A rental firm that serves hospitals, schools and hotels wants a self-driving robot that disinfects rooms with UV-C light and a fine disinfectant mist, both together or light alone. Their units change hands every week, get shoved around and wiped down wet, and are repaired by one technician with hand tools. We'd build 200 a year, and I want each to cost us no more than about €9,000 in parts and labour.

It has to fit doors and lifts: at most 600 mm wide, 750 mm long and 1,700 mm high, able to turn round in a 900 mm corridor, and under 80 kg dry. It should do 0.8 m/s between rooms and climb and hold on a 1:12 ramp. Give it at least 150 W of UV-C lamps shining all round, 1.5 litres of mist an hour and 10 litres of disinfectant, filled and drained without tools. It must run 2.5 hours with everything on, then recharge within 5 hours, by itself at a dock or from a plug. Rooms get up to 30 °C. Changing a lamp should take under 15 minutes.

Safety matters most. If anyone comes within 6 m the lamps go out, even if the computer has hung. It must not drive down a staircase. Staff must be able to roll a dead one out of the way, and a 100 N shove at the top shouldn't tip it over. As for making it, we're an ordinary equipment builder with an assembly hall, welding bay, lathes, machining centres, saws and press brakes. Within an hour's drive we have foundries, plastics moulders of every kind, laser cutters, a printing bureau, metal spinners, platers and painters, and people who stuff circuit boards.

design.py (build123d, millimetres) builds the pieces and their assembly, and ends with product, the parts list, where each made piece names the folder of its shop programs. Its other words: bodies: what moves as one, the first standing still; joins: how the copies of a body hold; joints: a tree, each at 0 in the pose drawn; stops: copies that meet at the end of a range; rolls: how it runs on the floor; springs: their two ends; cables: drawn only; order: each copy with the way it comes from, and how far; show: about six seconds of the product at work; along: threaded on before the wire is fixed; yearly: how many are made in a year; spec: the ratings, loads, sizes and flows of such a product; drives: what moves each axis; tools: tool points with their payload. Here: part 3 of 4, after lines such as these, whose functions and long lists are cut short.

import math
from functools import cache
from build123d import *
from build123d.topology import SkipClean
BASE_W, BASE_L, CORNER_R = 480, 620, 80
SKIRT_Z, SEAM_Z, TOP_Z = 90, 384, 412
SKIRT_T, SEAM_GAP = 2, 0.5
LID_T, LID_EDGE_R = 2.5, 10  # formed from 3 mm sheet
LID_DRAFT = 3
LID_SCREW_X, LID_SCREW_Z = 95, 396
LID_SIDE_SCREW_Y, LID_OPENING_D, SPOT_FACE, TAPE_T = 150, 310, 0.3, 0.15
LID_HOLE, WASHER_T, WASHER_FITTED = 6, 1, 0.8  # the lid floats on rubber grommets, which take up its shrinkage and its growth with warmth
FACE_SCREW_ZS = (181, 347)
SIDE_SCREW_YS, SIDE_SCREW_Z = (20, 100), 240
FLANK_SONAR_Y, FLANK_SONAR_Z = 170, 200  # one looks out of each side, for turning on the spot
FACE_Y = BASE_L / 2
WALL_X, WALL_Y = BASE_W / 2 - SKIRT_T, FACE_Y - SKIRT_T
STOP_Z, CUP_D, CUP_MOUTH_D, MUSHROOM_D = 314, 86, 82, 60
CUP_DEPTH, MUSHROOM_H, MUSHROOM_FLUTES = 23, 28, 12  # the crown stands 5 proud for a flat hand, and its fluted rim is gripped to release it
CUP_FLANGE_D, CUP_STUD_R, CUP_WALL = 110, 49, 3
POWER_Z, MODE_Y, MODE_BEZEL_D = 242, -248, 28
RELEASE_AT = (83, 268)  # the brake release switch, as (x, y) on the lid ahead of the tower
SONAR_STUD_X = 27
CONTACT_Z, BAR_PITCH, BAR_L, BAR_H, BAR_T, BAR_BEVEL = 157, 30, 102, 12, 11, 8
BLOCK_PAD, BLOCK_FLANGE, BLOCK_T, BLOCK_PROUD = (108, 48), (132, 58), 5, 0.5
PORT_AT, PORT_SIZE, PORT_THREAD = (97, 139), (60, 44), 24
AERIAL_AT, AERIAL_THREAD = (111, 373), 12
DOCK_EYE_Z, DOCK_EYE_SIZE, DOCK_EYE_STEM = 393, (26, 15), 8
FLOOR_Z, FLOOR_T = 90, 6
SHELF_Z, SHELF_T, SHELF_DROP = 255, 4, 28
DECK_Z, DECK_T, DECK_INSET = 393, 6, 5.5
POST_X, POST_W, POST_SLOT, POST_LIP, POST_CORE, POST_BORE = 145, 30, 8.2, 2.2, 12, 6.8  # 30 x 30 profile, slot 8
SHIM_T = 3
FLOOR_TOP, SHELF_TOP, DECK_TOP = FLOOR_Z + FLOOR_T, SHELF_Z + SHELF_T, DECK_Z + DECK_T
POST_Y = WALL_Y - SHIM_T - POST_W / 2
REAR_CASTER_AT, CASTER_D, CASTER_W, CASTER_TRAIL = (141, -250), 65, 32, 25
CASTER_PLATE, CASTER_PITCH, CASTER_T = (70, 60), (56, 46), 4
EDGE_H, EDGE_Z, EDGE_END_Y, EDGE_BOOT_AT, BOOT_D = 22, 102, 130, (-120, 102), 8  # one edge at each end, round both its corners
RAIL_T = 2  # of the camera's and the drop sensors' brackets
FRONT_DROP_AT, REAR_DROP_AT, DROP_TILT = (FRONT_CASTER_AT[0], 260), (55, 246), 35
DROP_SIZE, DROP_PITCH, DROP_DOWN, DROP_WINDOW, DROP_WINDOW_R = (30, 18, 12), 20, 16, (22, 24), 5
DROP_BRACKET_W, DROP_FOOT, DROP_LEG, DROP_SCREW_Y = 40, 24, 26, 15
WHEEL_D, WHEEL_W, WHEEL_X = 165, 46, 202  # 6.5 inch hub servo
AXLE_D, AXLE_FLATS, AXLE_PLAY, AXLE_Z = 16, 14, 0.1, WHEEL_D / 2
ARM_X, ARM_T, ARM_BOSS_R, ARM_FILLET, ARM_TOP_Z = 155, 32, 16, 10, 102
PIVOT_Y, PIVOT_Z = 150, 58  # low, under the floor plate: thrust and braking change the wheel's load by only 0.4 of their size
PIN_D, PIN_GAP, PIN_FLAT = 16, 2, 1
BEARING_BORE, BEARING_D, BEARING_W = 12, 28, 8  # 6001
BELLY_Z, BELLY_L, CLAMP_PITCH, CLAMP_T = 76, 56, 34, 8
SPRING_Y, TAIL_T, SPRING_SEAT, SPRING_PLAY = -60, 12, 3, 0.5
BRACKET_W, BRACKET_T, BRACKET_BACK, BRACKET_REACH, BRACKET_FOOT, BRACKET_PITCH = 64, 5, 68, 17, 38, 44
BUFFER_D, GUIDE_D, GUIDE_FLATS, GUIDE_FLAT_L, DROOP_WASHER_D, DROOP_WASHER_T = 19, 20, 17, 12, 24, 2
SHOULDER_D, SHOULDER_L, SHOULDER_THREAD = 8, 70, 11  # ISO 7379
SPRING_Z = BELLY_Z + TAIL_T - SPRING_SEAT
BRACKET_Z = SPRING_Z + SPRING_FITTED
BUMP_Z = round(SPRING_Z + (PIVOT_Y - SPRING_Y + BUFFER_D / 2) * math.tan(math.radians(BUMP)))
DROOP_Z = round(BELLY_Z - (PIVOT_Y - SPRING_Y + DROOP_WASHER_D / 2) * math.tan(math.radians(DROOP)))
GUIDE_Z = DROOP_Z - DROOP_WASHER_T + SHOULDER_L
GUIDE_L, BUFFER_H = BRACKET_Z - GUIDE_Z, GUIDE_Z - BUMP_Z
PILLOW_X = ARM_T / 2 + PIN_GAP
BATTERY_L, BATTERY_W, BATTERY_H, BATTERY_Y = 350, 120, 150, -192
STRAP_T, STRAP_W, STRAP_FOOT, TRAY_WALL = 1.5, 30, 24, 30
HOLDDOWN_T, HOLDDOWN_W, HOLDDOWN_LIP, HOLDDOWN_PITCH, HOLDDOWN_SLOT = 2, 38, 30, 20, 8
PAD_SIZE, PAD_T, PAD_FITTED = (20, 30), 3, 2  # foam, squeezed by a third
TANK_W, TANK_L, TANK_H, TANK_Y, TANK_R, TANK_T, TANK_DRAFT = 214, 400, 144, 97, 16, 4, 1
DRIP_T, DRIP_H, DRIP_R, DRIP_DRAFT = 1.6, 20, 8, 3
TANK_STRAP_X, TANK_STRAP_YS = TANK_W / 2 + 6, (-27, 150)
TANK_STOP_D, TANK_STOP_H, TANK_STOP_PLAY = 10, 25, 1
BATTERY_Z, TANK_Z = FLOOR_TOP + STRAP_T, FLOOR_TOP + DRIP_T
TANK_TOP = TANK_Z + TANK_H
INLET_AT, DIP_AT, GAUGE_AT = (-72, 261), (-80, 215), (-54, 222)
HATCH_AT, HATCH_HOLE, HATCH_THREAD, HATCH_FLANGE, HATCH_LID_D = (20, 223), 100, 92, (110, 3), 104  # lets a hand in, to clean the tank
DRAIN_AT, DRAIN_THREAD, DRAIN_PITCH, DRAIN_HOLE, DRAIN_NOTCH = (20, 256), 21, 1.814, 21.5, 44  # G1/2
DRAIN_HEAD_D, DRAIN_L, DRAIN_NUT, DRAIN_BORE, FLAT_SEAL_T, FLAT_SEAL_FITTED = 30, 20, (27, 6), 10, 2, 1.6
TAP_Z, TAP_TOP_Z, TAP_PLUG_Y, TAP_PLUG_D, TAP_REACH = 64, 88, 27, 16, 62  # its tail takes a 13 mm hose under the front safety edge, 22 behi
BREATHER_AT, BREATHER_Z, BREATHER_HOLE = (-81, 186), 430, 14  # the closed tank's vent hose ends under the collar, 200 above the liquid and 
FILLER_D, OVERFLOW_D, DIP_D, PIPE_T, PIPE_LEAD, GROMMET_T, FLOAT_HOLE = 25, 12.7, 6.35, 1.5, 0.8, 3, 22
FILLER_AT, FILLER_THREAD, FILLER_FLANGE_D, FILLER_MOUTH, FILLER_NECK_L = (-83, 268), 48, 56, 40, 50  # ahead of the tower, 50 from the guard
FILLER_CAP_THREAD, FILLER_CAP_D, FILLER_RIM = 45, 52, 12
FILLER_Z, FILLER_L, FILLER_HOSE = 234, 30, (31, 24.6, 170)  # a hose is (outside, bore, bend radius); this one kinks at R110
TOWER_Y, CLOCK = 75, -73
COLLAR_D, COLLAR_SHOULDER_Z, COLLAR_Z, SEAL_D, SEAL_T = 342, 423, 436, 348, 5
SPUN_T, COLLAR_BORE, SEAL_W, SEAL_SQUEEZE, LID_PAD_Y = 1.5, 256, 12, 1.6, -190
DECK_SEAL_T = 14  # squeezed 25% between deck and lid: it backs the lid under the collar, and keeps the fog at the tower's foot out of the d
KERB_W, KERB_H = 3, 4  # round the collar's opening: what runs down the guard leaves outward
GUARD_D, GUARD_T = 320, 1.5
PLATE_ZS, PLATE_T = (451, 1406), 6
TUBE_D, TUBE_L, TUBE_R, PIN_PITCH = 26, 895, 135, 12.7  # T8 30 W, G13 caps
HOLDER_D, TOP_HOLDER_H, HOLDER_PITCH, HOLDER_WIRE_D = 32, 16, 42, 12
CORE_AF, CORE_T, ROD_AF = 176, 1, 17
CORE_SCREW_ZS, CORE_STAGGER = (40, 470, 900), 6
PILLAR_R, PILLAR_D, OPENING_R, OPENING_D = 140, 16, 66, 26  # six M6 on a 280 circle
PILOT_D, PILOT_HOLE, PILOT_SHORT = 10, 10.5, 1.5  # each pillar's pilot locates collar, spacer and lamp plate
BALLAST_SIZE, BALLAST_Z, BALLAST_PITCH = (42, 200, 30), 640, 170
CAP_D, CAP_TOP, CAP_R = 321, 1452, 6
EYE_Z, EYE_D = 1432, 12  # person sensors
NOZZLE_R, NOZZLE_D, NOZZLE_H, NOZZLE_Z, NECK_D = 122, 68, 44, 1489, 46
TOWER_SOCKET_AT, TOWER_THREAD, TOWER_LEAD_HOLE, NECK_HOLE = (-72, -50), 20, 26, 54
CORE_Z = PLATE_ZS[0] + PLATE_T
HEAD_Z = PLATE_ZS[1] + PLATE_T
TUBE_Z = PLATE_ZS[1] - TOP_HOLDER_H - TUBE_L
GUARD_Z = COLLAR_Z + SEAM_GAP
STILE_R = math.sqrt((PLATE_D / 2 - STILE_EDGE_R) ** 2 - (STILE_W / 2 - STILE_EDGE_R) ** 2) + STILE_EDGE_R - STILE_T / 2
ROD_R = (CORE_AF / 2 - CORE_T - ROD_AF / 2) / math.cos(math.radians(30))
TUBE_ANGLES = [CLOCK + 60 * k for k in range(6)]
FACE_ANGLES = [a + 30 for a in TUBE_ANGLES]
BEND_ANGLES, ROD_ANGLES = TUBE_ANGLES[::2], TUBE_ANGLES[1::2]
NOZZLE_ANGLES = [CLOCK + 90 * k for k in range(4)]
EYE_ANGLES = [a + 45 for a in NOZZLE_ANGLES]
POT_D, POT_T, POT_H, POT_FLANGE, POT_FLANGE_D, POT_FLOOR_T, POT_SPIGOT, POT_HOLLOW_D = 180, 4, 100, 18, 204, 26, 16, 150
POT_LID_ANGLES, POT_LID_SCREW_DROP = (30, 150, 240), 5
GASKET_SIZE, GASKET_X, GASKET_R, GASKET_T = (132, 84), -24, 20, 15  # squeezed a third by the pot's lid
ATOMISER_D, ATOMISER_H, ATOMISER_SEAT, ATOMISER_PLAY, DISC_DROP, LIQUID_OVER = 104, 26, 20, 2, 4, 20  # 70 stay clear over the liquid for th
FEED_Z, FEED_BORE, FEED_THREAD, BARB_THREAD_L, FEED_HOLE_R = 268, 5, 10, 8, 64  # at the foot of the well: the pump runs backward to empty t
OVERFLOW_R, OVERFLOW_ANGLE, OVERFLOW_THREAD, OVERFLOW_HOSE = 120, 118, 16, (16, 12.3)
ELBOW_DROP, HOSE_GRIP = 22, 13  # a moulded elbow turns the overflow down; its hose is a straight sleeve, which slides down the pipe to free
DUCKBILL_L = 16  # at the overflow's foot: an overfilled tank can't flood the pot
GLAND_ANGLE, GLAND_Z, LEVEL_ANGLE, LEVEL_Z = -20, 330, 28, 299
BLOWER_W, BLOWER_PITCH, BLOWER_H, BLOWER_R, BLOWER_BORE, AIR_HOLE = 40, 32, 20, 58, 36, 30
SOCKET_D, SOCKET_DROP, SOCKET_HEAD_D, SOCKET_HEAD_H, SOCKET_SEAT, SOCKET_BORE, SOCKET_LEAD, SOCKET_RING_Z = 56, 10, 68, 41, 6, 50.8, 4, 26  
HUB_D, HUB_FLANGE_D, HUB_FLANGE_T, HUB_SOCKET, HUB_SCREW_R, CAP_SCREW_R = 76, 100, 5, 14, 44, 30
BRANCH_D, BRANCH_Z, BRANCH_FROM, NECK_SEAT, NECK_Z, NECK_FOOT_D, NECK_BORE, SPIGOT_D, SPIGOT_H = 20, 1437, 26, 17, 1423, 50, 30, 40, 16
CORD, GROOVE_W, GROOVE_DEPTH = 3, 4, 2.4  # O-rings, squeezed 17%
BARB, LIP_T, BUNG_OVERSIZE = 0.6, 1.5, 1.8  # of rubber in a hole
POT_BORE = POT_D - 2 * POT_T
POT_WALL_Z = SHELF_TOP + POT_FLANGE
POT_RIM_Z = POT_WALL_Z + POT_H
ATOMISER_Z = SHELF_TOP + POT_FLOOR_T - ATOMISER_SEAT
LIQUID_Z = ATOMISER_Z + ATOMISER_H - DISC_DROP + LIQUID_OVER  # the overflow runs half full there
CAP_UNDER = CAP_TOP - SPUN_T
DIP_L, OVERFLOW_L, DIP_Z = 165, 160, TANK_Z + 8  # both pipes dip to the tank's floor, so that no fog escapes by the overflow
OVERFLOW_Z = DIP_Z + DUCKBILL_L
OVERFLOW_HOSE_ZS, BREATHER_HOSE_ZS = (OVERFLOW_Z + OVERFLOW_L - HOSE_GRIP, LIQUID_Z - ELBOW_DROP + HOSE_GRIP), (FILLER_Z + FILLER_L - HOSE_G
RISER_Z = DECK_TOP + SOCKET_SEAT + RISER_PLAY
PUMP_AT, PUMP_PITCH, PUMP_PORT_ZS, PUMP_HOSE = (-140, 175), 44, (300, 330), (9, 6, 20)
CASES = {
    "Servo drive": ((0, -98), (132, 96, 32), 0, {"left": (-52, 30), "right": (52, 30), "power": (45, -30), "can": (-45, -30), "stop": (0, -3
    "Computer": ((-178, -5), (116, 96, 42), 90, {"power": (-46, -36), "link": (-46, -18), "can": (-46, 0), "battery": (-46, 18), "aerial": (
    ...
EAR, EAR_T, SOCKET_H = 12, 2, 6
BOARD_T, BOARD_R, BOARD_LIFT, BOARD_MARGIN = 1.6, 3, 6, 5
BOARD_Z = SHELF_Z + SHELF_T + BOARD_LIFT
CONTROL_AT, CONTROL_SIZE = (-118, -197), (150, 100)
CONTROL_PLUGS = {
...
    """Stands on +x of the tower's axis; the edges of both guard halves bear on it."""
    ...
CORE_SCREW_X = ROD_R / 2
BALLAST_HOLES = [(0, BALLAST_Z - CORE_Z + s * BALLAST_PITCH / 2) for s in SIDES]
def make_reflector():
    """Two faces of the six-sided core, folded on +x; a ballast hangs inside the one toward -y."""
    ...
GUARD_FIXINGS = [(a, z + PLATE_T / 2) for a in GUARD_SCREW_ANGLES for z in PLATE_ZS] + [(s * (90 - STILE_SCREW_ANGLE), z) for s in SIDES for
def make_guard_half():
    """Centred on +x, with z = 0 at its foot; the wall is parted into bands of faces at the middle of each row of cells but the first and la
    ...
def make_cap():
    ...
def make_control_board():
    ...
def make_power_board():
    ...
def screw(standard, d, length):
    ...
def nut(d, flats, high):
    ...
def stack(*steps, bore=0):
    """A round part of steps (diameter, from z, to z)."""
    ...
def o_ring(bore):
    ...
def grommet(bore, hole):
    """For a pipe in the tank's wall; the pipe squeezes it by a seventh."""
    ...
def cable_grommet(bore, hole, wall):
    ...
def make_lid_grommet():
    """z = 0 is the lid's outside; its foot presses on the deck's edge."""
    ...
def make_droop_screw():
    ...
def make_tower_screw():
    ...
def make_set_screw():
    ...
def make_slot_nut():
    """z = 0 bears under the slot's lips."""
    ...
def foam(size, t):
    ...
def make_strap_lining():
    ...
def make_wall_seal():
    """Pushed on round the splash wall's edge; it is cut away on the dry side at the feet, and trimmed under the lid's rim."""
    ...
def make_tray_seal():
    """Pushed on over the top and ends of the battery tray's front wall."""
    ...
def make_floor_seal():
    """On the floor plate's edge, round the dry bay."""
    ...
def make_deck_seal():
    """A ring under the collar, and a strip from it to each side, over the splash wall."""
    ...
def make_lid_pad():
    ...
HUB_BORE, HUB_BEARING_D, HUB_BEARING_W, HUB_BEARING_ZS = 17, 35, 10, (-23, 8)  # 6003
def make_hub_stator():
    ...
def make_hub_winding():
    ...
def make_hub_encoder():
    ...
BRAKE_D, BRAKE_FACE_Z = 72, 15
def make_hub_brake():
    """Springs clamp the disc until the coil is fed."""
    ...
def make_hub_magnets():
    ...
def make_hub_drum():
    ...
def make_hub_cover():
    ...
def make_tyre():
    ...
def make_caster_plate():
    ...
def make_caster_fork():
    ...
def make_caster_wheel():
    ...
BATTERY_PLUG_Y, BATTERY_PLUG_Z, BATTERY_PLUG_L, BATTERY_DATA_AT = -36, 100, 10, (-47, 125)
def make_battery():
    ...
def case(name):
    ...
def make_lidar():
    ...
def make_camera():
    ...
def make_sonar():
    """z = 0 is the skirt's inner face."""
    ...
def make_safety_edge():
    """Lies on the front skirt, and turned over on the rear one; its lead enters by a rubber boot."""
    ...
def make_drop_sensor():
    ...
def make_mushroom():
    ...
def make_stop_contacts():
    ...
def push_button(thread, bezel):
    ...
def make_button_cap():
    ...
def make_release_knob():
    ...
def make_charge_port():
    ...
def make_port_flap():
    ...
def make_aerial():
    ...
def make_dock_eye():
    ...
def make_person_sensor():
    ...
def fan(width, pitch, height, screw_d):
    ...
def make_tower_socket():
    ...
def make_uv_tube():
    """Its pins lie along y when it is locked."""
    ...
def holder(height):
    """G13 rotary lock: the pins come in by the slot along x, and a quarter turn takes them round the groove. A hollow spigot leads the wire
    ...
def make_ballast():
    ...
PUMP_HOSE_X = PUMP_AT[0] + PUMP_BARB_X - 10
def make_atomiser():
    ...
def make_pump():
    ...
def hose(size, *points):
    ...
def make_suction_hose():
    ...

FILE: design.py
def make_feed_hose():
    y, z = DIP_AT[1], PUMP_PORT_ZS[1]
    return hose(PUMP_HOSE, (0, TOWER_Y + POT_FLANGE_D / 2 + 6, FEED_Z), (0, y, FEED_Z), (0, y, z), (PUMP_HOSE_X, y, z))


def straight_hose(size, z0, z1):
    return Pos(0, 0, z0) * pipe(size[0], (size[0] - size[1]) / 2, z1 - z0)


FILLER_SPOUT_Z = TOP_Z - SPOT_FACE - FILLER_NECK_L


def make_filler_hose():
    top = FILLER_Z + FILLER_L
    return hose(FILLER_HOSE, (*INLET_AT, top - 18), (*INLET_AT, top + 24), (*FILLER_AT, FILLER_SPOUT_Z - 24), (*FILLER_AT, FILLER_SPOUT_Z + 18))


def hose_clip(size):
    return pipe(size[0] + 1.4, 0.8, 5)


def barb(thread, flats, d, bore, length):
    with BuildPart() as part:
        rounds(thread, -BARB_THREAD_L, 0)
        hexagon(flats, 0, 4)
        rounds(d, 4, length)
        holes(bore, -BARB_THREAD_L, length)
    return part.part


def make_overflow_barb():
    """An elbow whose tail points down, along -y."""
    reach = OVERFLOW_R - POT_D / 2
    with BuildPart() as part:
        rounds(OVERFLOW_THREAD, -BARB_THREAD_L, reach + 8)
        hexagon(19, 0, 4)
        rounds(OVERFLOW_D, 0, ELBOW_DROP, [(0, reach)], Plane.XZ)
        holes(10, -BARB_THREAD_L, reach + 5)
        holes(9.5, 0, ELBOW_DROP, [(0, reach)], Plane.XZ)
    return part.part

def make_duckbill():
    """Plugs into the foot of the overflow pipe, at z = 0; its lips are drawn parted."""
    with BuildPart() as part:
        rounds(OVERFLOW_D - 2 * PIPE_T + BARB, 0, 8)
        rounds(12, -4, 0)
        slab(11, 3, -DUCKBILL_L, -4)
        holes(7, -3, 8)
        slab(9, 1, -DUCKBILL_L, -2, mode=CUT)
    return part.part


def make_hatch_lid():
    """A bar across its hollow takes the hand."""
    seat = HATCH_FLANGE[1] + FLAT_SEAL_FITTED
    with BuildPart() as part:
        rounds(HATCH_THREAD, -2 * TANK_T, seat)
        rounds(HATCH_LID_D, seat, seat + 3)
        holes(HATCH_THREAD - 8, 3 - 2 * TANK_T, seat + 3)
        slab(HATCH_THREAD - 4, 8, 3 - 2 * TANK_T, seat + 3)
    return part.part


TAP_H, TAP_THREAD_L, TAP_HALF = TAP_TOP_Z - TAP_Z, 12, 13


def make_drain_tap():
    """About the corner of its passage, which comes down from the tank and leaves toward +y."""
    with BuildPart() as part:
        rounds(DRAIN_NUT[0], -11, TAP_H)
        rounds(20, -TAP_PLUG_Y - 14, 0, plane=Plane.XZ)
        rounds(13, -TAP_REACH, 0, plane=Plane.XZ)
        rounds(TAP_PLUG_D + 8, -TAP_HALF, TAP_HALF, [(TAP_PLUG_Y, 0)], Plane.YZ)
        holes(DRAIN_THREAD, TAP_H - TAP_THREAD_L, TAP_H)
        holes(DRAIN_BORE + 2, -6, TAP_H)
        holes(DRAIN_BORE, -TAP_REACH, 0, plane=Plane.XZ)
        holes(TAP_PLUG_D, -TAP_HALF, TAP_HALF, [(TAP_PLUG_Y, 0)], Plane.YZ)
    return part.part


def make_tap_plug():
    """Along x, and shut: its port and its wing stand across the passage."""
    with BuildPart() as part:
        rounds(TAP_PLUG_D, -TAP_HALF, TAP_HALF, plane=Plane.YZ)
        for s in SIDES:
            rounds(TAP_PLUG_D + 4, *sorted((s * TAP_HALF, s * (TAP_HALF + 3))), plane=Plane.YZ)
        slab(6, 34, TAP_HALF + 3, TAP_HALF + 17, r=2, plane=Plane.YZ)
        holes(DRAIN_BORE, -TAP_PLUG_D, TAP_PLUG_D)
    return part.part


def make_gland():
    with BuildPart() as part:
        rounds(12, -8, 5.5)
        hexagon(15, 0, 3.5)
        rounds(16.8, 5.5, 22)
        fillet(part.edges().sort_by(Axis.Z)[-1], 2.4)
        holes(6, -8, 22)
    return part.part


def make_tank_switch():
    """One float near the floor for empty, and one under the roof for full."""
    reach = TANK_H - 12
    return stack((FLOAT_HOLE + 6, 0, 3), (FLOAT_HOLE + BUNG_OVERSIZE, -6, 0), (8, -reach, -6), (18, -22, -8), (18, 5 - reach, 19 - reach))


def make_pot_switch():
    with BuildPart() as part:
        revolve(half_section([(0, -14), (5, -9), (6, -9), (6, 18), (0, 18)]), Axis.Z)
        hexagon(17, 0, 4)
    return part.part


def make_filler():
    """A bowl that narrows to a spout for the hose."""
    return revolved([(FILLER_D / 2 - 2, -FILLER_NECK_L), (FILLER_D / 2, -FILLER_NECK_L, 1), (FILLER_D / 2, -28), (FILLER_THREAD / 2, -15), (FILLER_THREAD / 2, 0), (FILLER_FLANGE_D / 2, 0),
                     (FILLER_FLANGE_D / 2, 2), (FILLER_CAP_THREAD / 2, 2), (FILLER_CAP_THREAD / 2, FILLER_RIM), (FILLER_MOUTH / 2, FILLER_RIM), (FILLER_MOUTH / 2, -14), (FILLER_D / 2 - 2, -26)])


def make_filler_cap():
    with BuildPart() as part:
        rounds(FILLER_CAP_D, 3, FILLER_RIM + 3)
        fillet(part.edges().sort_by(Axis.Z)[-1], 1.5)
        holes(FILLER_CAP_THREAD, 3, FILLER_RIM)
        holes(6, 3, FILLER_RIM + 3, [polar(FILLER_CAP_D / 2 + 2, a) for a in range(15, 360, 30)])
    return part.part


# ---- Places
def facing(point, way):
    """z along the way; y is up where the way is level."""
    return Plane(point, x_dir=X if abs(way.Z) > 0.9 else Z.cross(way), z_dir=way).location


def above(points, z):
    return [facing((x, y, z), Z) for x, y in points]


def below(points, z):
    return [facing((x, y, z), -Z) for x, y in points]


def rear(at, depth=0):
    return facing((at[0], depth - FACE_Y, at[1]), -Y)


def inside(at, depth):
    return facing((at[0], depth - FACE_Y, at[1]), Y)


def round_tower(r, angle, z, along=0):
    return TOWER * radial(angle, z).location * Pos(along, 0, r)


def within(bore, flats, angle, z):
    """A nut on the inside of a round wall, where its corners bear."""
    return round_tower(math.sqrt(bore**2 / 4 - flats**2 / 3), angle, z) * FLIP


def turned(angle, r, z):
    return TOWER * Rot(0, 0, angle) * Pos(r, 0, z)


TOWER, FLIP, ENDS = Pos(0, TOWER_Y), Rot(180, 0, 0), [Rot(0, 0, 0), Rot(0, 0, 180)]
WHEELS = [facing((s * WHEEL_X, 0, AXLE_Z), s * X) for s in SIDES]
PIVOTS = [facing((s * ARM_X, PIVOT_Y, PIVOT_Z), X) for s in SIDES]
BEARINGS = [facing((s * ARM_X + k * PILLOW_X, PIVOT_Y, PIVOT_Z), k * X) for s in SIDES for k in SIDES]
PILLOWS = [facing((s * ARM_X + k * PILLOW_X, PIVOT_Y, PIVOT_Z), -k * X) * ENDS[1] for s in SIDES for k in SIDES]
SPRINGS = pair(ARM_X, SPRING_Y)
PADS = below(pair(BATTERY_L / 2 - HOLDDOWN_LIP + PAD_SIZE[0] / 2, BATTERY_Y)[::-1], BATTERY_Z + BATTERY_H + PAD_FITTED)
DROPS = above(pair(*FRONT_DROP_AT), DECK_Z) + [ENDS[1] * place for place in above(pair(*REAR_DROP_AT)[::-1], FLOOR_Z)]
FLANKS = [facing((s * WALL_X, FLANK_SONAR_Y, FLANK_SONAR_Z), s * X) for s in SIDES]
STUD_PLACES = [inside(at, 0) for at in STUDS] + [flank * Pos(s * SONAR_STUD_X, 0, SKIRT_T) * FLIP for flank in FLANKS for s in SIDES]
CLAMP_Z = AXLE_Z - AXLE_FLATS / 2 - CLAMP_T
FACE_PLACES = [end * rear(at) for end in ENDS for at in FACE_HOLES]
STOP = rear((0, STOP_Z), CUP_DEPTH)
MODE, RELEASE, FILLER = (Pos(*at, TOP_Z - SPOT_FACE) for at in ((0, MODE_Y), RELEASE_AT, FILLER_AT))
HATCH, DRAIN, TAP_PLUG_AT = Pos(*HATCH_AT, TANK_TOP), Pos(*DRAIN_AT, TANK_Z), (DRAIN_AT[0], DRAIN_AT[1] + TAP_PLUG_Y, TAP_Z)
DRAIN_SEAT = TANK_T + FLAT_SEAL_FITTED
TOWER_SOCKET = Pos(*TOWER_SOCKET_AT, SOCKET_TAB_Z)
WALL_STUDS = [facing((x, SPLASH_Y, z), -Y) for x, z in SOCKET_STUDS]
*WALL_GROMMETS, ATOMISER_GROMMET = [facing((x, splash_y(x) - STRAP_T, z), Y) for x, z in WALL_LEADS.values()]
TRAY_GROMMET = facing((TRAY_LEAD_AT[0], BATTERY_Y + TRAY_HALF - STRAP_T, TRAY_LEAD_AT[1]), Y)
LID_FIXINGS = [Pos(0, 0, SEAM_Z) * rim_plane(a, u, LID_SCREW_Z).location for a, u in RIM_HOLES]
EYES = [round_tower(CAP_D / 2, a, EYE_Z) for a in EYE_ANGLES]
PLATE_GROMMETS = [turned(a, OPENING_R, z) for z in PLATE_ZS for a in FACE_ANGLES[1::2]] + [turned(FACE_ANGLES[0], OPENING_R, PLATE_ZS[1])]
HOSE_CLIPS = [Pos(*DIP_AT, DIP_Z + DIP_L - 8), *[facing((PUMP_HOSE_X + 2, DIP_AT[1], z), X) for z in PUMP_PORT_ZS], round_tower(POT_FLANGE_D / 2 + 9, 90, FEED_Z),
              Pos(*BREATHER_AT, BREATHER_HOSE_ZS[0] + 3)]
OVERFLOW_CLIPS = [Pos(*OVERFLOW_AT, OVERFLOW_HOSE_ZS[0] + 3), Pos(*OVERFLOW_AT, OVERFLOW_HOSE_ZS[1] - 8)]
FILLER_CLIPS = [Pos(*INLET_AT, FILLER_Z + FILLER_L - 11), Pos(*FILLER_AT, FILLER_SPOUT_Z + 6)]
NECKS = [on_tower(NOZZLE_R, a) for a in NOZZLE_ANGLES]
STUD_GRIPS = [CUP_WALL] * 3 + [3] * 4 + [BLOCK_T] * 2 + [3] * 4

# Screws in metal carry a locking patch
SCREWS = {
    "Caster screw": ("ISO7380", 6, 10, below(CASTER_HOLES, FLOOR_Z - CASTER_T)),
    "Clamp screw": ("ISO4762", 6, 20, below(corners(ARM_X, CLAMP_PITCH / 2), CLAMP_Z)),
    "Block screw": ("ISO7380", 6, 16, above(PILLOW_HOLES, FLOOR_TOP)),
    "Bracket screw": ("ISO7380", 5, 12, below(BRACKET_HOLES, FLOOR_Z)),
    "Guide bolt": ("ISO4017", 8, 20, above(SPRINGS, BRACKET_Z + BRACKET_T)),
    "Battery screw": ("ISO7380", 5, 10, above(BATTERY_HOLES, BATTERY_Z + HOLDDOWN_T)),
    "Strap screw": ("ISO7380", 5, 6, above(TANK_HOLES, FLOOR_TOP + STRAP_T)),
    "Tank stop screw": ("ISO4762", 5, 30, above(TANK_STOPS, FLOOR_TOP + TANK_STOP_H)),
    "Post screw": ("ISO7380", 8, 20, below(POSTS, FLOOR_Z) + above(POSTS, DECK_TOP)),
    "Shelf screw": ("ISO4762", 4, 25, [end * rear(at, FACE_Y - POST_Y - POST_CORE / 2) for end in ENDS for at in pair(POST_X, SIDE_SCREW_Z)]),
    "Case screw": ("ISO7380", 4, 6, above(CASE_HOLES + PUMP_HOLES, SHELF_TOP + EAR_T) + above(SPLASH_HOLES, SHELF_TOP + STRAP_T)),
    "Board screw": ("ISO7380", 3, 6, above(BOARD_HOLES, BOARD_Z + BOARD_T)),
    "Lidar screw": ("ISO7380", 3, 8, below(LIDAR_HOLES, SHELF_Z)),
    "Pot screw": ("ISO4762", 4, 25, above(POT_HOLES, POT_WALL_Z)),
    "Pot lid screw": ("ISO7380", 3, 10, [round_tower(POT_D / 2, a, POT_RIM_Z - POT_LID_SCREW_DROP) for a in POT_LID_ANGLES]),
    "Blower screw": ("ISO7380", 3, 25, above(BLOWER_HOLES, DECK_TOP + BLOWER_H)),
    "Camera screw": ("ISO7380", 3, 6, [facing((x, CAMERA_Y - RAIL_T, z), -Y) for x, z in pair(CAMERA_PITCH / 2, CAMERA_Z)]),
    "Camera bracket screw": ("ISO7380", 4, 8, below(CAMERA_FOOT_HOLES, DECK_Z - RAIL_T)),
    "Drop sensor screw": ("ISO7380", 3, 6, [place * DROP_SEAT.location * Pos(x, 0, -RAIL_T) * FLIP for place in DROPS for x, _ in pair(DROP_PITCH / 2)]),
    "Drop bracket screw": ("ISO7380", 4, 8, [place * Pos(*at, -RAIL_T) * FLIP for place in DROPS for at in pair(DROP_PITCH / 2, DROP_SCREW_Y)]),
    "Fan screw": ("ISO4762", 4, 45, below(FAN_HOLES, FAN_Z)),
    "Pillar screw": ("ISO7380", 6, 16, below(DECK_PILLARS, DECK_Z)),
    "Bar screw": ("ISO7380", 4, 12, [inside((x, CONTACT_Z + z), SKIRT_T + BLOCK_T) for x, z in BAR_HOLES]),
    "Face screw": ("ISO7380", 4, 12, FACE_PLACES),
    "Side screw": ("ISO7380", 4, 6, [facing((s * BASE_W / 2, k * y, SIDE_SCREW_Z), s * X) for s in SIDES for k in SIDES for y in SIDE_SCREW_YS]),
    "Lid screw": ("ISO7380", 3, 12, [p * Pos(0, 0, WASHER_FITTED) for p in LID_FIXINGS]),
    "Rod screw": ("ISO7380", 6, 16, [TOWER * p for p in below(RODS, PLATE_ZS[0]) + above(RODS, HEAD_Z)]),
    "Ballast screw": ("ISO7380", 3, 6, [round_tower(CORE_AF / 2, a - 30, CORE_Z + z) for a in BEND_ANGLES for _, z in BALLAST_HOLES]),
    "Core screw": ("ISO7380", 3, 6, [round_tower(CORE_AF / 2, a + 30 * s, CORE_Z + z - s * CORE_STAGGER, s * CORE_SCREW_X) for a in BEND_ANGLES for s in SIDES for z in CORE_SCREW_ZS]),
    "Holder screw": ("ISO7380", 3, 8, [TOWER * p for p in above(HOLDER_HOLES, CORE_Z + 3) + below(HOLDER_HOLES, PLATE_ZS[1] - 3)]),
    "Hub screw": ("ISO4762", 4, 10, [TOWER * p for p in above(HUB_HOLES, HEAD_Z + HUB_FLANGE_T)]),
    "Guard screw": ("ISO7380", 3, 6, [round_tower(GUARD_D / 2, 90 * s + a, z) for s in SIDES for a, z in GUARD_FIXINGS]),
    "Stile screw": ("ISO7380", 4, 16, [TOWER * p for p in below(pair(STILE_R), PLATE_ZS[0]) + above(pair(STILE_R), HEAD_Z)]),
    "Cap screw": ("ISO7380", 4, 10, [TOWER * p for p in above(CAP_HOLES, CAP_TOP + WASHER_FITTED)]),
}


def copies(piece, places):
    return [place * piece for place in places]


def screws(name):
    *size, places = SCREWS[name]
    return copies(screw(*size), places)


def cased(name):
    at, _, turn, _ = CASES[name]
    return Pos(*at, SHELF_TOP) * Rot(0, 0, turn) * case(name)


def panel_nut(thread):
    return nut(thread, thread + 5, 4)


if __name__ == "__main__":
    assembly = Compound(children=[
        Pos(0, 0, FLOOR_Z) * make_floor_plate(),  # Floor plate-1
        Pos(0, 0, FLOOR_Z) * make_floor_seal(),  # Floor seal-1
        *copies(make_caster_plate(), above(CASTERS, FLOOR_Z)),  # Caster plate
        *copies(make_caster_fork(), above(CASTERS, FLOOR_Z)),  # Caster fork
        *copies(make_caster_wheel(), [facing((x, y - CASTER_TRAIL, CASTER_D / 2), X) for x, y in CASTERS]),  # Caster wheel
        Pos(0, 0, 2 * EDGE_Z) * FLIP * make_safety_edge(),  # Rear safety edge-1
        make_safety_edge(),  # Front safety edge-1
        *copies(make_drop_bracket(), DROPS),  # Drop bracket
        *copies(make_drop_sensor(), [place * DROP_SEAT.location for place in DROPS]),  # Drop sensor
        *copies(cable_grommet(4, 10, FLOOR_T), above(FLOOR_LEADS, FLOOR_Z)),  # Floor grommet
        *copies(make_swing_arm(), PIVOTS),  # Swing arm
        *copies(make_pivot_pin(), PIVOTS),  # Pivot pin
        *copies(make_set_screw(), below(pair(ARM_X, PIVOT_Y), PIVOT_Z - PIN_D / 2 + PIN_FLAT - 8)),  # Set screw
        *copies(pipe(17.1, (17.1 - BEARING_BORE) / 2, BEARING_W), BEARINGS),  # Pivot bearing inner ring
        *copies(pipe(BEARING_D, (BEARING_D - 17.7) / 2, BEARING_W), BEARINGS),  # Pivot bearing outer ring
        *copies(make_pivot_block(), PILLOWS),  # Pivot block
        *copies(make_axle_clamp(), above(pair(ARM_X), CLAMP_Z)),  # Axle clamp
        *copies(make_hub_stator(), WHEELS),  # Hub stator
        *copies(make_hub_winding(), WHEELS),  # Hub winding
        *copies(make_hub_encoder(), WHEELS),  # Hub encoder
        *copies(make_hub_brake(), WHEELS),  # Hub brake
        *copies(stack((BRAKE_D, BRAKE_FACE_Z + 0.2, BRAKE_FACE_Z + 2), bore=44), WHEELS),  # Hub brake disc
        *copies(pipe(22.8, (22.8 - HUB_BORE) / 2, HUB_BEARING_W), [w * Pos(0, 0, z) for w in WHEELS for z in HUB_BEARING_ZS]),  # Hub bearing inner ring
        *copies(pipe(HUB_BEARING_D, (HUB_BEARING_D - 23.2) / 2, HUB_BEARING_W), [w * Pos(0, 0, z) for w in WHEELS for z in HUB_BEARING_ZS]),  # Hub bearing outer ring
        *copies(make_hub_magnets(), WHEELS),  # Hub magnet ring
        *copies(make_hub_drum(), WHEELS),  # Hub rotor drum
        *copies(make_hub_cover(), WHEELS),  # Hub cover
        *copies(pipe(28, (28 - HUB_BORE) / 2, 5), [w * Pos(0, 0, -WHEEL_W / 2 - 6) for w in WHEELS]),  # Hub lip seal
        *copies(make_tyre(), WHEELS),  # Tyre
        *copies(make_spring_bracket(), above(SPRINGS, FLOOR_TOP)),  # Spring bracket
        *copies(make_spring(), above(SPRINGS, SPRING_Z)),  # Spring
        *copies(make_spring_guide(), above(SPRINGS, GUIDE_Z)),  # Spring guide
        *copies(stack((BUFFER_D, 0, BUFFER_H), bore=SHOULDER_D + 0.5), above(SPRINGS, BUMP_Z)),  # Bump buffer
        *copies(stack((DROOP_WASHER_D, 0, DROOP_WASHER_T), bore=SHOULDER_D + 0.4), below(SPRINGS, DROOP_Z)),  # Droop washer
        *copies(make_droop_screw(), below(SPRINGS, DROOP_Z - DROOP_WASHER_T)),  # Droop screw
        Pos(0, BATTERY_Y, FLOOR_TOP) * make_battery_tray(),  # Battery tray-1
        Pos(0, BATTERY_Y, FLOOR_TOP) * make_tray_seal(),  # Tray seal-1
        TRAY_GROMMET * cable_grommet(4, WALL_LEAD_HOLE, STRAP_T),  # Tray grommet-1
        Pos(0, BATTERY_Y, BATTERY_Z) * make_battery(),  # Battery-1
        *copies(make_battery_clamp(), [Pos(0, BATTERY_Y, BATTERY_Z) * end * Pos(BATTERY_L / 2, 0) for end in ENDS]),  # Battery clamp
        *copies(foam(PAD_SIZE, PAD_T), PADS),  # Foam pad
        *copies(stack((TANK_STOP_D, 0, TANK_STOP_H), bore=5.3), above(TANK_STOPS, FLOOR_TOP)),  # Tank stop
        Pos(0, TANK_Y, FLOOR_TOP) * make_drip_tray(),  # Drip tray-1
        Pos(0, TANK_Y, TANK_Z + TANK_H / 2) * make_tank(),  # Tank-1
        *copies(make_tank_strap(), [Pos(0, y, FLOOR_TOP) for y in TANK_STRAP_YS]),  # Tank strap
        *copies(make_strap_lining(), [Pos(0, y, FLOOR_TOP) for y in TANK_STRAP_YS]),  # Strap lining
        Pos(*INLET_AT, TANK_TOP) * grommet(FILLER_D, TANK_PORTS[0][1]),  # Filler grommet-1
        Pos(*OVERFLOW_AT, TANK_TOP) * grommet(OVERFLOW_D, TANK_PORTS[1][1]),  # Overflow grommet-1
        Pos(*DIP_AT, TANK_TOP) * grommet(DIP_D, TANK_PORTS[2][1]),  # Dip tube grommet-1
        Pos(*GAUGE_AT, TANK_TOP) * make_tank_switch(),  # Tank level switch-1
        Pos(*BREATHER_AT, TANK_TOP) * grommet(DIP_D, TANK_PORTS[3][1]),  # Vent grommet-1
        Pos(*BREATHER_AT, FILLER_Z) * make_vent_pipe(),  # Vent pipe-1
        Pos(*BREATHER_AT) * straight_hose(PUMP_HOSE, *BREATHER_HOSE_ZS),  # Vent hose-1
        HATCH * stack((HATCH_FLANGE[0], 0, HATCH_FLANGE[1]), (HATCH_HOLE - 0.4, -2 * TANK_T, 0), bore=HATCH_THREAD),  # Hatch ring-1
        HATCH * stack((HATCH_LID_D, HATCH_FLANGE[1], HATCH_FLANGE[1] + FLAT_SEAL_T), bore=HATCH_THREAD),  # Hatch gasket-1
        HATCH * make_hatch_lid(),  # Hatch lid-1
        DRAIN * stack((DRAIN_THREAD, -DRAIN_L, DRAIN_SEAT), (DRAIN_HEAD_D, DRAIN_SEAT, DRAIN_SEAT + 2), bore=DRAIN_BORE + 2),  # Tank outlet-1
        DRAIN * stack((DRAIN_HEAD_D, TANK_T, TANK_T + FLAT_SEAL_T), bore=DRAIN_THREAD),  # Outlet washer-1
        DRAIN * Pos(0, 0, -DRIP_T) * FLIP * nut(DRAIN_THREAD, *DRAIN_NUT),  # Outlet nut-1
        Pos(*DRAIN_AT, TAP_Z) * make_drain_tap(),  # Drain tap-1
        Pos(*TAP_PLUG_AT) * make_tap_plug(),  # Drain tap plug-1
        *copies(make_post(), above(POSTS, FLOOR_TOP)),  # Post
        *copies(make_slot_nut(), [p * Pos(0, 0, -SKIRT_T - SHIM_T - POST_LIP) for p in FACE_PLACES]),  # Slot nut
        *copies(make_skirt_shim(), [end * rear(at, SKIRT_T + SHIM_T) for end in ENDS for at in pair(POST_X, sum(FACE_SCREW_ZS) / 2)]),  # Skirt shim
        Pos(0, 0, SHELF_Z) * make_shelf(),  # Shelf-1
        *copies(cable_grommet(6, 16, SHELF_T), above(SHELF_LEADS, SHELF_Z)),  # Shelf grommet
        *copies(stack((4.2, 0, SHELF_T + BOARD_LIFT), bore=3), above(BOARD_HOLES + POT_STOPS, SHELF_Z)),  # Standoff
        Pos(*CONTROL_AT, BOARD_Z) * make_control_board(),  # Control board-1
        Pos(*POWER_AT, BOARD_Z) * make_power_board(),  # Power board-1
        cased("Servo drive"),  # Servo drive-1
        cased("Computer"),  # Computer-1
        cased("Safety relay"),  # Safety relay-1
        cased("Main contactor"),  # Main contactor-1
        cased("Lamp contactor"),  # Lamp contactor-1
        cased("Main fuse"),  # Main fuse-1
        cased("Reserve battery"),  # Reserve battery-1
        cased("Sounder"),  # Sounder-1
        Pos(0, LIDAR_Y, SHELF_TOP) * make_lidar(),  # Lidar-1
        Pos(0, 0, SHELF_TOP) * make_splash_wall(),  # Splash wall-1
        Pos(0, 0, SHELF_TOP) * make_wall_seal(),  # Wall seal-1
        *copies(cable_grommet(4, WALL_LEAD_HOLE, STRAP_T), WALL_GROMMETS),  # Wall grommet
        ATOMISER_GROMMET * cable_grommet(5, WALL_LEAD_HOLE, STRAP_T),  # Atomiser lead grommet-1
        Pos(TOWER_SOCKET_AT[0], SPLASH_Y - STRAP_T, SOCKET_TAB_Z) * make_socket_bracket(),  # Socket bracket-1
        *copies(stack((3, 0, 10)), WALL_STUDS),  # Wall stud
        *copies(nut(3, 5.5, 2.4), [place * Pos(0, 0, 2 * STRAP_T) for place in WALL_STUDS]),  # Wall stud nut
        Pos(*PUMP_AT, SHELF_TOP) * make_pump(),  # Pump-1

        Pos(*DIP_AT, DIP_Z) * make_dip_tube(),  # Dip tube-1
        make_suction_hose(),  # Suction hose-1
        make_feed_hose(),  # Feed hose-1
        *copies(hose_clip(PUMP_HOSE), HOSE_CLIPS),  # Hose clip
        Pos(*INLET_AT, FILLER_Z) * make_filler_pipe(),  # Filler pipe-1
        make_filler_hose(),  # Filler hose-1
        *copies(hose_clip(FILLER_HOSE), FILLER_CLIPS),  # Filler hose clip
        Pos(*OVERFLOW_AT, OVERFLOW_Z) * make_overflow_pipe(),  # Overflow pipe-1
        Pos(*OVERFLOW_AT, OVERFLOW_Z) * make_duckbill(),  # Duckbill-1
        Pos(*OVERFLOW_AT) * straight_hose(OVERFLOW_HOSE, *OVERFLOW_HOSE_ZS),  # Overflow hose-1
        *copies(hose_clip(OVERFLOW_HOSE), OVERFLOW_CLIPS),  # Overflow hose clip
        turned(0, 0, SHELF_TOP) * make_pot_floor(),  # Pot floor-1
        turned(0, 0, POT_WALL_Z) * make_pot_wall(),  # Pot wall-1
        turned(0, 0, ATOMISER_Z) * make_atomiser(),  # Atomiser-1
        round_tower(POT_FLANGE_D / 2, 90, FEED_Z) * barb(FEED_THREAD, 13, DIP_D, 4, 18),  # Hose barb-1
        round_tower(POT_D / 2, OVERFLOW_ANGLE, LIQUID_Z) * make_overflow_barb(),  # Overflow barb-1
        round_tower(POT_D / 2, GLAND_ANGLE, GLAND_Z) * make_gland(),  # Cable gland-1
        within(POT_BORE, 22, OVERFLOW_ANGLE, LIQUID_Z) * nut(OVERFLOW_THREAD, 22, 3),  # Barb nut-1
        within(POT_BORE, 17, GLAND_ANGLE, GLAND_Z) * nut(12, 17, 3),  # Gland nut-1
        turned(0, 0, POT_RIM_Z) * make_pot_lid(),  # Pot lid-1
        turned(0, 0, POT_RIM_Z + POT_RING_Z + GROOVE_W / 2) * o_ring(166),  # Pot O-ring-1
        round_tower(POT_D / 2, LEVEL_ANGLE, LEVEL_Z) * make_pot_switch(),  # Pot level switch-1
        within(POT_BORE, 17, LEVEL_ANGLE, LEVEL_Z) * nut(12, 17, 3),  # Level switch nut-1
        Pos(0, 0, DECK_Z) * make_deck(),  # Deck-1
        Pos(*BLOWER_LEAD_AT, DECK_Z) * cable_grommet(8, 12, DECK_T),  # Deck grommet-1
        Pos(*BREATHER_AT, DECK_Z) * cable_grommet(PUMP_HOSE[0], BREATHER_HOLE, DECK_T),  # Vent hose grommet-1
        Pos(*TOWER_SOCKET_AT, DECK_TOP) * FLIP * cable_grommet(6, TOWER_LEAD_HOLE, DECK_T),  # Tower lead grommet-1
        turned(0, 0, DECK_Z - GASKET_T) * make_pot_gasket(),  # Pot gasket-1
        turned(0, 0, DECK_TOP) * make_riser_socket(),  # Riser socket-1
        turned(0, 0, DECK_TOP + SOCKET_RING_Z + GROOVE_W / 2) * o_ring(49),  # Riser O-ring-1
        turned(0, -BLOWER_R, DECK_TOP) * fan(BLOWER_W, BLOWER_PITCH, BLOWER_H, 3),  # Blower-1
        Pos(0, CAMERA_Y, DECK_Z) * make_camera_bracket(),  # Camera bracket-1
        facing((0, CAMERA_Y, CAMERA_Z), Y) * make_camera(),  # Depth camera-1
        Pos(*FAN_AT, FAN_Z) * fan(FAN_W, FAN_PITCH, FAN_H, 4),  # Cooling fan-1
        *copies(stack((8, 0, FAN_GAP), bore=4.3), above(FAN_HOLES, FAN_Z + FAN_H)),  # Fan spacer
        TOWER_SOCKET * make_tower_socket(),  # Tower socket-1
        TOWER_SOCKET * Pos(0, 0, -STRAP_T) * FLIP * panel_nut(TOWER_THREAD),  # Tower socket nut-1
        TOWER_SOCKET * stack((TOWER_THREAD - 5, -8, 3), (TOWER_THREAD + 2, 3, 30)),  # Tower plug-1
        *copies(make_pillar(), above(DECK_PILLARS, DECK_TOP)),  # Pillar
        Pos(0, LID_PAD_Y, DECK_TOP) * FLIP * make_lid_pad(),  # Lid pad-1
        turned(0, 0, TOP_Z - LID_T - DECK_SEAL_T) * make_deck_seal(),  # Deck seal-1
        make_rear_skirt(),  # Rear skirt-1
        ENDS[1] * make_front_skirt(),  # Front skirt-1
        *copies(stack((3, 0, 10)), STUD_PLACES),  # Stud
        *copies(nut(3, 5.5, 2.4), [place * Pos(0, 0, SKIRT_T + grip) for place, grip in zip(STUD_PLACES, STUD_GRIPS)]),  # Stud nut
        rear((0, STOP_Z)) * make_stop_cup(),  # Stop cup-1
        STOP * stack((30, 0, 10), (22, -20, 0)),  # Stop button-1
        STOP * make_mushroom(),  # Stop mushroom-1
        STOP * Pos(0, 0, -CUP_WALL) * FLIP * panel_nut(22),  # Stop button nut-1
        STOP * make_stop_contacts(),  # Stop contacts-1
        rear((0, POWER_Z)) * push_button(19, 24),  # Power button-1
        rear((0, POWER_Z)) * make_button_cap(),  # Power button lens-1
        inside((0, POWER_Z), SKIRT_T) * panel_nut(19),  # Power button nut-1
        *copies(make_sonar(), [rear(at, SKIRT_T) for at in SONARS] + FLANKS),  # Sonar
        rear((0, CONTACT_Z), SKIRT_T) * make_contact_block(),  # Contact block-1
        *copies(make_charging_bar(), [Pos(0, -FACE_Y - BLOCK_PROUD, CONTACT_Z + s * BAR_PITCH / 2) for s in SIDES]),  # Charging bar
        rear(PORT_AT) * make_charge_port(),  # Charge port-1
        rear(PORT_AT) * make_port_flap(),  # Charge port flap-1
        inside(PORT_AT, SKIRT_T) * panel_nut(PORT_THREAD),  # Charge port nut-1
        rear(AERIAL_AT) * make_aerial(),  # Aerial-1
        inside(AERIAL_AT, SKIRT_T) * panel_nut(AERIAL_THREAD),  # Aerial nut-1
        Pos(0, 0, SEAM_Z) * make_lid(),  # Lid-1
        Pos(0, 0, SEAM_Z) * rim_plane(-90, 0, DOCK_EYE_Z).location * Rot(-LID_DRAFT, 0, 0) * Pos(0, 0, TAPE_T) * make_dock_eye(),  # Dock sensor-1
        *copies(make_lid_grommet(), LID_FIXINGS),  # Lid grommet
        MODE * push_button(22, MODE_BEZEL_D),  # Mode button-1
        MODE * make_button_cap(),  # Mode button cap-1
        MODE * Pos(0, 0, SPOT_FACE - LID_T) * FLIP * panel_nut(22),  # Mode button nut-1
        RELEASE * push_button(22, MODE_BEZEL_D),  # Brake release switch-1
        RELEASE * make_release_knob(),  # Brake release knob-1
        RELEASE * Pos(0, 0, SPOT_FACE - LID_T) * FLIP * panel_nut(22),  # Brake release nut-1
        FILLER * make_filler(),  # Filler neck-1
        FILLER * Pos(0, 0, SPOT_FACE - LID_T) * FLIP * panel_nut(FILLER_THREAD),  # Filler nut-1
        FILLER * make_filler_cap(),  # Filler cap-1
        turned(0, 0, TOP_Z) * make_collar_seal(),  # Collar seal-1
        turned(0, 0, COLLAR_Z) * make_collar(),  # Collar-1
        turned(0, 0, COLLAR_Z) * pipe(COLLAR_BORE + 1 + 2 * KERB_W, KERB_W, KERB_H),  # Collar kerb-1
        *copies(stack((PILLAR_D, 0, PLATE_ZS[0] - COLLAR_Z), bore=PILOT_HOLE), above(DECK_PILLARS, COLLAR_Z)),  # Spacer
        *copies(make_lamp_plate(), [turned(0, 0, z) for z in PLATE_ZS]),  # Lamp plate
        *copies(cable_grommet(OPENING_D - 6, OPENING_D, PLATE_T), PLATE_GROMMETS),  # Plate grommet
        *copies(make_tie_rod(), [turned(a, ROD_R, CORE_Z) for a in ROD_ANGLES]),  # Tie rod
        *copies(make_stile(), [turned(a, 0, CORE_Z) for a in (0, 180)]),  # Stile
        *copies(make_reflector(), [turned(a, 0, CORE_Z) for a in BEND_ANGLES]),  # Reflector
        *copies(make_ballast(), [round_tower(CORE_AF / 2 - CORE_T, a - 30, BALLAST_Z) for a in BEND_ANGLES]),  # Ballast
        *copies(holder(TUBE_Z - CORE_Z), [turned(a, TUBE_R, CORE_Z) for a in TUBE_ANGLES]),  # Lower lamp holder
        *copies(holder(TOP_HOLDER_H), [turned(a, TUBE_R, PLATE_ZS[1]) * FLIP for a in TUBE_ANGLES]),  # Upper lamp holder
        *copies(make_uv_tube(), [turned(a, TUBE_R, TUBE_Z) for a in TUBE_ANGLES]),  # UV lamp
        *copies(make_guard_half(), [turned(90 * s, 0, GUARD_Z) for s in SIDES]),  # Guard half
        turned(0, 0, RISER_Z) * make_riser(),  # Riser-1
        turned(0, 0, HEAD_Z) * make_mist_hub(),  # Mist hub-1
        *copies(make_branch(), [round_tower(BRANCH_FROM, a, BRANCH_Z) for a in NOZZLE_ANGLES]),  # Branch
        *copies(make_neck(), [turned(a, NOZZLE_R, NECK_Z) for a in NOZZLE_ANGLES]),  # Neck
        *copies(o_ring(35), [turned(a, NOZZLE_R, NECK_Z + NECK_RING_Z + GROOVE_W / 2) for a in NOZZLE_ANGLES]),  # Nozzle O-ring
        *copies(make_nozzle(), [turned(a, NOZZLE_R, NOZZLE_Z) for a in NOZZLE_ANGLES]),  # Nozzle
        turned(0, 0, CAP_TOP) * make_cap(),  # Cap-1
        *copies(cable_grommet(NECK_D - 1, NECK_HOLE, SPUN_T), above(NECKS, CAP_UNDER)),  # Neck grommet
        *copies(stack((9, 0, WASHER_T), bore=4), [TOWER * p for p in above(CAP_HOLES, CAP_TOP)]),  # Cap washer
        *copies(make_person_sensor(), EYES),  # Person sensor
        *copies(panel_nut(EYE_D), [within(CAP_D - 2 * SPUN_T, EYE_D + 5, a, EYE_Z) for a in EYE_ANGLES]),  # Person sensor nut
        *screws("Caster screw"),  # Caster screw
        *screws("Clamp screw"),  # Clamp screw
        *screws("Block screw"),  # Block screw
        *screws("Bracket screw"),  # Bracket screw
        *screws("Guide bolt"),  # Guide bolt
        *screws("Battery screw"),  # Battery screw
        *screws("Strap screw"),  # Strap screw
        *screws("Tank stop screw"),  # Tank stop screw
        *screws("Post screw"),  # Post screw
        *screws("Shelf screw"),  # Shelf screw
        *screws("Case screw"),  # Case screw
        *screws("Board screw"),  # Board screw
        *screws("Lidar screw"),  # Lidar screw
        *screws("Pot screw"),  # Pot screw
        *screws("Pot lid screw"),  # Pot lid screw
        *screws("Blower screw"),  # Blower screw
        *screws("Camera screw"),  # Camera screw
        *screws("Camera bracket screw"),  # Camera bracket screw
        *screws("Drop sensor screw"),  # Drop sensor screw
        *screws("Drop bracket screw"),  # Drop bracket screw
        *screws("Fan screw"),  # Fan screw
        *screws("Pillar screw"),  # Pillar screw
        *screws("Bar screw"),  # Bar screw
        *screws("Face screw"),  # Face screw
        *screws("Side screw"),  # Side screw
        *screws("Lid screw"),  # Lid screw
        *screws("Rod screw"),  # Rod screw
        *screws("Ballast screw"),  # Ballast screw
        *screws("Core screw"),  # Core screw
        *screws("Holder screw"),  # Holder screw
        *copies(make_tower_screw(), above(DECK_PILLARS, CORE_Z)),  # Tower screw
        *screws("Hub screw"),  # Hub screw
        *screws("Stile screw"),  # Stile screw
        *screws("Guard screw"),  # Guard screw
        *screws("Cap screw"),  # Cap screw
    ])


# ---- Cables
def lead(d, colour, *points, start="chassis"):
    """A cable along straight runs, with a round bend at each corner; its first bend moves with the body that it starts on."""
    points = [Vector(p) for p in points]
    ways = [(b - a).normalized() for a, b in zip(points, points[1:])]
    through = [[start, list(points[0]), list(ways[0])]]
    for corner, u, v in zip(points[1:], ways, ways[1:]):
        back = LEAD_BEND * d * math.tan(math.radians(u.get_angle(v)) / 2)
        if back > 0.01:
            body = start if len(through) == 1 else "chassis"
            through += [[body, list(corner - u * back), list(u)], [body, list(corner + v * back), list(v)]]
    return {"d": d, "finish": f"{colour} plastic", "through": through + [["chassis", list(points[-1]), list(ways[-1])]]}


def twin(*points, across=X, colours=("red", "black")):
    """Two wires side by side; at their plug, the last point, they lie 2 mm apart along across."""
    points = [Vector(p) for p in reversed(points)]
    ways = [(b - a).normalized() for a, b in zip(points, points[1:])]
    shifts = [across]
    for u, v in zip(ways, ways[1:] + ways[-1:]):
        mitre = (u + v).normalized()
        shifts.append(across - u * (across.dot(mitre) / u.dot(mitre)))
        across -= mitre * (2 * across.dot(mitre))
    return [lead(1.8, colour, *[p + shift * s for p, shift in zip(points, shifts)]) for s, colour in zip(SIDES, colours)]


def drop(end, z, *via):
    """The run at a height z by way of some points, and down into a socket."""
    return [*[(x, y, z) for x, y in via], (end[0], end[1], z), end]


def over(start, end, z, *via):
    return [start, (start[0], start[1], z), *drop(end, z, *via)]


def into_bay(name, end, *via, z=None):
    """From the wet side straight through that lead's grommet, and on to its socket, at the grommet's height or at z."""
    x, level = WALL_LEADS[name]
    return [(x, splash_y(x) + 15, level), (x, splash_y(x) - 15, level), *drop(end, z or level, *via)]


def socket(name, which):
    at, size, turn, sockets = CASES[name]
    return tuple((Pos(*at, SHELF_TOP) * Rot(0, 0, turn) * Pos(*sockets[which], size[2] + SOCKET_H)).position)


def control(plug):
    return CONTROL_AT[0] + CONTROL_PLUGS[plug][0], CONTROL_AT[1] + CONTROL_PLUGS[plug][1], BOARD_Z + BOARD_T


def power(plug, pole=0):
    return POWER_AT[0] + POWER_PLUGS[plug][0] + 3.6 * pole, POWER_AT[1] + POWER_PLUGS[plug][1], BOARD_Z + BOARD_T


def tower_point(r, angle, z, along=0):
    return tuple(round_tower(r, angle, z, along).position)


def from_rear(at, depth, y, z):
    """Out of the back of a fitting in the rear face, and up behind the shelf."""
    return [(at[0], depth - FACE_Y, at[1]), (at[0], y, at[1]), (at[0], y, z)]


def drop_lead(n, *run):
    """Out of the inner side of a drop sensor, toward the middle of the base; run gives each next corner as (x, y, z), with None for what stays."""
    side = (DROPS[n] * DROP_SEAT.location * Pos(0, 0, DROP_SIZE[2] / 2)).position
    points = [(side.X - math.copysign(DROP_SIZE[0] / 2, side.X), side.Y, side.Z)]
    for corner in run:
        points.append(tuple(old if new is None else new for old, new in zip(points[-1], corner)))
    name = f"{NAMES[n % 2]} {('front', 'rear')[n // 2]} drop"
    return lead(3, "grey", *points, *(into_bay(name, control(name)) if name in WALL_LEADS else drop(control(name), points[-1][2])))


def flank_lead(s, via, run):
    """Out of the back of that side's sonar, by way of some points to where it rises, and on along run."""
    rise = (s * TRAY_LEAD_AT[0], -s * FLANK_RISE_Y)
    return lead(FLANK_LEAD_D, "grey", (s * (WALL_X - 12), FLANK_SONAR_Y, FLANK_SONAR_Z), *via, (*rise, FLANK_SONAR_Z), (*rise, run[0][2]), *run)


NAMES = ("left", "right")
LOW, MID, HIGH, UNDER_DECK = 332, 345, 360, 372  # heights of the runs over the shelf
BATTERY_OUT = [(BATTERY_L / 2 + BATTERY_PLUG_L, BATTERY_Y + BATTERY_PLUG_Y + 7 * s, BATTERY_Z + BATTERY_PLUG_Z) for s in SIDES]
BALLAST_ENDS = [BALLAST_Z + s * BALLAST_SIZE[1] / 2 for s in SIDES]
SOCKET_BACKS = [tuple((TOWER_SOCKET * Pos(x, y, -21)).position) for x, y in ((3, 0), (-4, -4))]
SPLICE, SPLICE_Z = on_tower(OPENING_R, FACE_ANGLES[5]), 478  # the tower's lead branches inside the core
FLANK_STRAP_X, FLANK_TIE_Z = TANK_STRAP_X + STRAP_T + FLANK_LEAD_D / 2, BRACKET_Z + BRACKET_T + FLANK_LEAD_D / 2
ROUND_TYRE = [(FLANK_STRAP_X, FLANK_SONAR_Y, FLANK_SONAR_Z), (FLANK_STRAP_X, TANK_STRAP_YS[1] - FLANK_RAMP, FLANK_SONAR_Z), (FLANK_TIE_X, TANK_STRAP_YS[1] - 2 * FLANK_RAMP, FLANK_TIE_Z),
              (FLANK_TIE_X, FLANK_TIE_Y, FLANK_TIE_Z), (TRAY_LEAD_AT[0], FLANK_TIE_Y, FLANK_TIE_Z), (TRAY_LEAD_AT[0], FLANK_TIE_Y - FLANK_RAMP, FLANK_SONAR_Z)]
BATTERY_DATA = (BATTERY_L / 2 + BATTERY_PLUG_L, BATTERY_Y + BATTERY_DATA_AT[0], BATTERY_Z + BATTERY_DATA_AT[1])

# Rails, all from the 25.6 V 50 Ah battery through the 40 A main fuse to the power board:
#   always live: the power button (2 A fuse), which latches the control board on (it makes 5 V, 1 A for the sensors); the computer (5 A; lidar and camera on its USB, RS-232 to the
#   control board), which wakes and shuts down by an ignition wire from the control board; charging at 29.2 V, 10 A (15 A fuse each; the port, and the dock bars behind a 16 A relay)
#   behind the main contactor: servo drive (20 A; both hub motors, 6 A rated and 15 A peak each, with Halls, encoder and a 0.4 A brake coil in the same lead),
#   lamps (15 A; lamp contactor, tower plug, three ballasts, 8.5 A), mist (7.5 A; relay, atomiser, 5 A)
# The stop button's two contacts, both safety edges and the control board's permit open the safety relay. It quick-stops the servo drive at once and drops the main contactor
# a second later, which cuts drives, lamps and mist, and lets the springs close both brakes. The mode button resets it.
# The control board withdraws its permit in reset, when a drop sensor loses the floor, when the lamp contactor's mirror contact shows it closed against its command,
# and while a charger's plug bridges the port's pilot contact.
# Backing out: the safety relay tells the control board which edge is pressed, and the board's override output mutes that edge alone, for 3 s from the reset. The relay bars the
# drive's travel toward that edge, and the robot backs off 150 at 0.05 m/s. The stop button, the other edge and the permit stay in force.
# Brakes: their cores leave the motors' plugs for the control board, where diodes feed them from the drive's brake outputs or from the release switch. That switch lies ahead of
# the power button, the safety relay and the contactor; it takes 0.8 A from the battery (2 A fuse) or, when that has cut off, for 45 minutes from the 24 V 0.7 Ah reserve (1.5 A fuse).
# Its second contact breaks the permit, so the robot can't start while it rolls free.
# Charge: the battery's management board counts the charge and reports it, with current, cell voltages and temperature, to the computer on RS-485. The robot heads for its dock at 15%
# and shuts down at 5%. The dock bars also reach the control board (2 A fuse), which measures them before it closes the dock relay, and which runs from them, with both relays' coils,
# when the battery has cut off.
# Each person sensor holds two contacts shut while it is powered and sees nobody. The four first contacts feed the lamp contactor's coil in series, and the four second ones
# report to the control board: a person, a broken wire, a pulled plug or a dead sensor puts the lamps out whatever the program does.
# The control board switches pump (both ways), blower, fan, sounder, the lamp contactor and both relays, and reads sonars, drop, level and dock sensors and the mode button.
# Two-wire parts have a wire for each pole. The battery's, contactor's and dock bars' leads are single cores; the others are sheathed cables with all the cores that their unit needs.
# The leads of pot, tank, lid and front skirt have sealed in-line plugs in the wet bay
# Plugs of like sensors are keyed apart, so that none fits another's socket
# Runs that cross lie on one another and are tied into a loom, with slack for lifting off skirts and lid; they leave the ways out of pot and tank free
CABLES = [
    lead(6, "red", BATTERY_OUT[1], (212, *BATTERY_OUT[1][1:]), (212, BATTERY_OUT[1][1], LOW), *drop(socket("Main fuse", "in"), LOW)),
    lead(6, "black", BATTERY_OUT[0], (212, *BATTERY_OUT[0][1:]), (212, BATTERY_OUT[0][1], MID), *drop(power("battery", -1), MID)),
    lead(4, "blue", BATTERY_DATA, (202, *BATTERY_DATA[1:]), (202, BATTERY_DATA[1], UNDER_DECK + 6), *drop(socket("Computer", "battery"), UNDER_DECK + 6, (60, -85), (-130, -85))),
    lead(6, "red", *over(socket("Main fuse", "out"), power("battery", 1), HIGH)),
    lead(6, "red", *over(power("contactor", 1), socket("Main contactor", "in"), MID)),
    lead(6, "red", *over(socket("Main contactor", "out"), power("contactor", -1), HIGH)),
    lead(7, "black", *over(power("drive"), socket("Servo drive", "power"), MID)),
    lead(6, "black", *over(power("lamps"), socket("Lamp contactor", "in"), HIGH)),
    lead(6, "black", SOCKET_BACKS[0], (*SOCKET_BACKS[0][:2], 300), (95, TOWER_SOCKET_AT[1], 300), (95, TOWER_SOCKET_AT[1], MID), *drop(socket("Lamp contactor", "out"), MID)),
    lead(4, "grey", *over(SOCKET_BACKS[1], control("tower"), 305)),
    lead(5, "black", tower_point(45, GLAND_ANGLE, ATOMISER_Z + ATOMISER_H), tower_point(45, GLAND_ANGLE, GLAND_Z), tower_point(135, GLAND_ANGLE, GLAND_Z), *into_bay("atomiser", power("mist"))),
    lead(4, "black", *over(power("logic"), control("supply"), HIGH, (40, -205), (-110, -205))),
    lead(4, "black", *over(power("computer"), socket("Computer", "power"), HIGH + 6, (60, -80), (-110, -80))),
    lead(4, "grey", *over(power("coils"), control("relays"), LOW)),
    lead(6, "black", *from_rear(PORT_AT, 26, -261, LOW), *drop(power("port"), LOW)),
    lead(3, "grey", *from_rear((PORT_AT[0] + 7, PORT_AT[1]), 26, -262, HIGH - 6), *drop(control("port pilot"), HIGH - 6)),
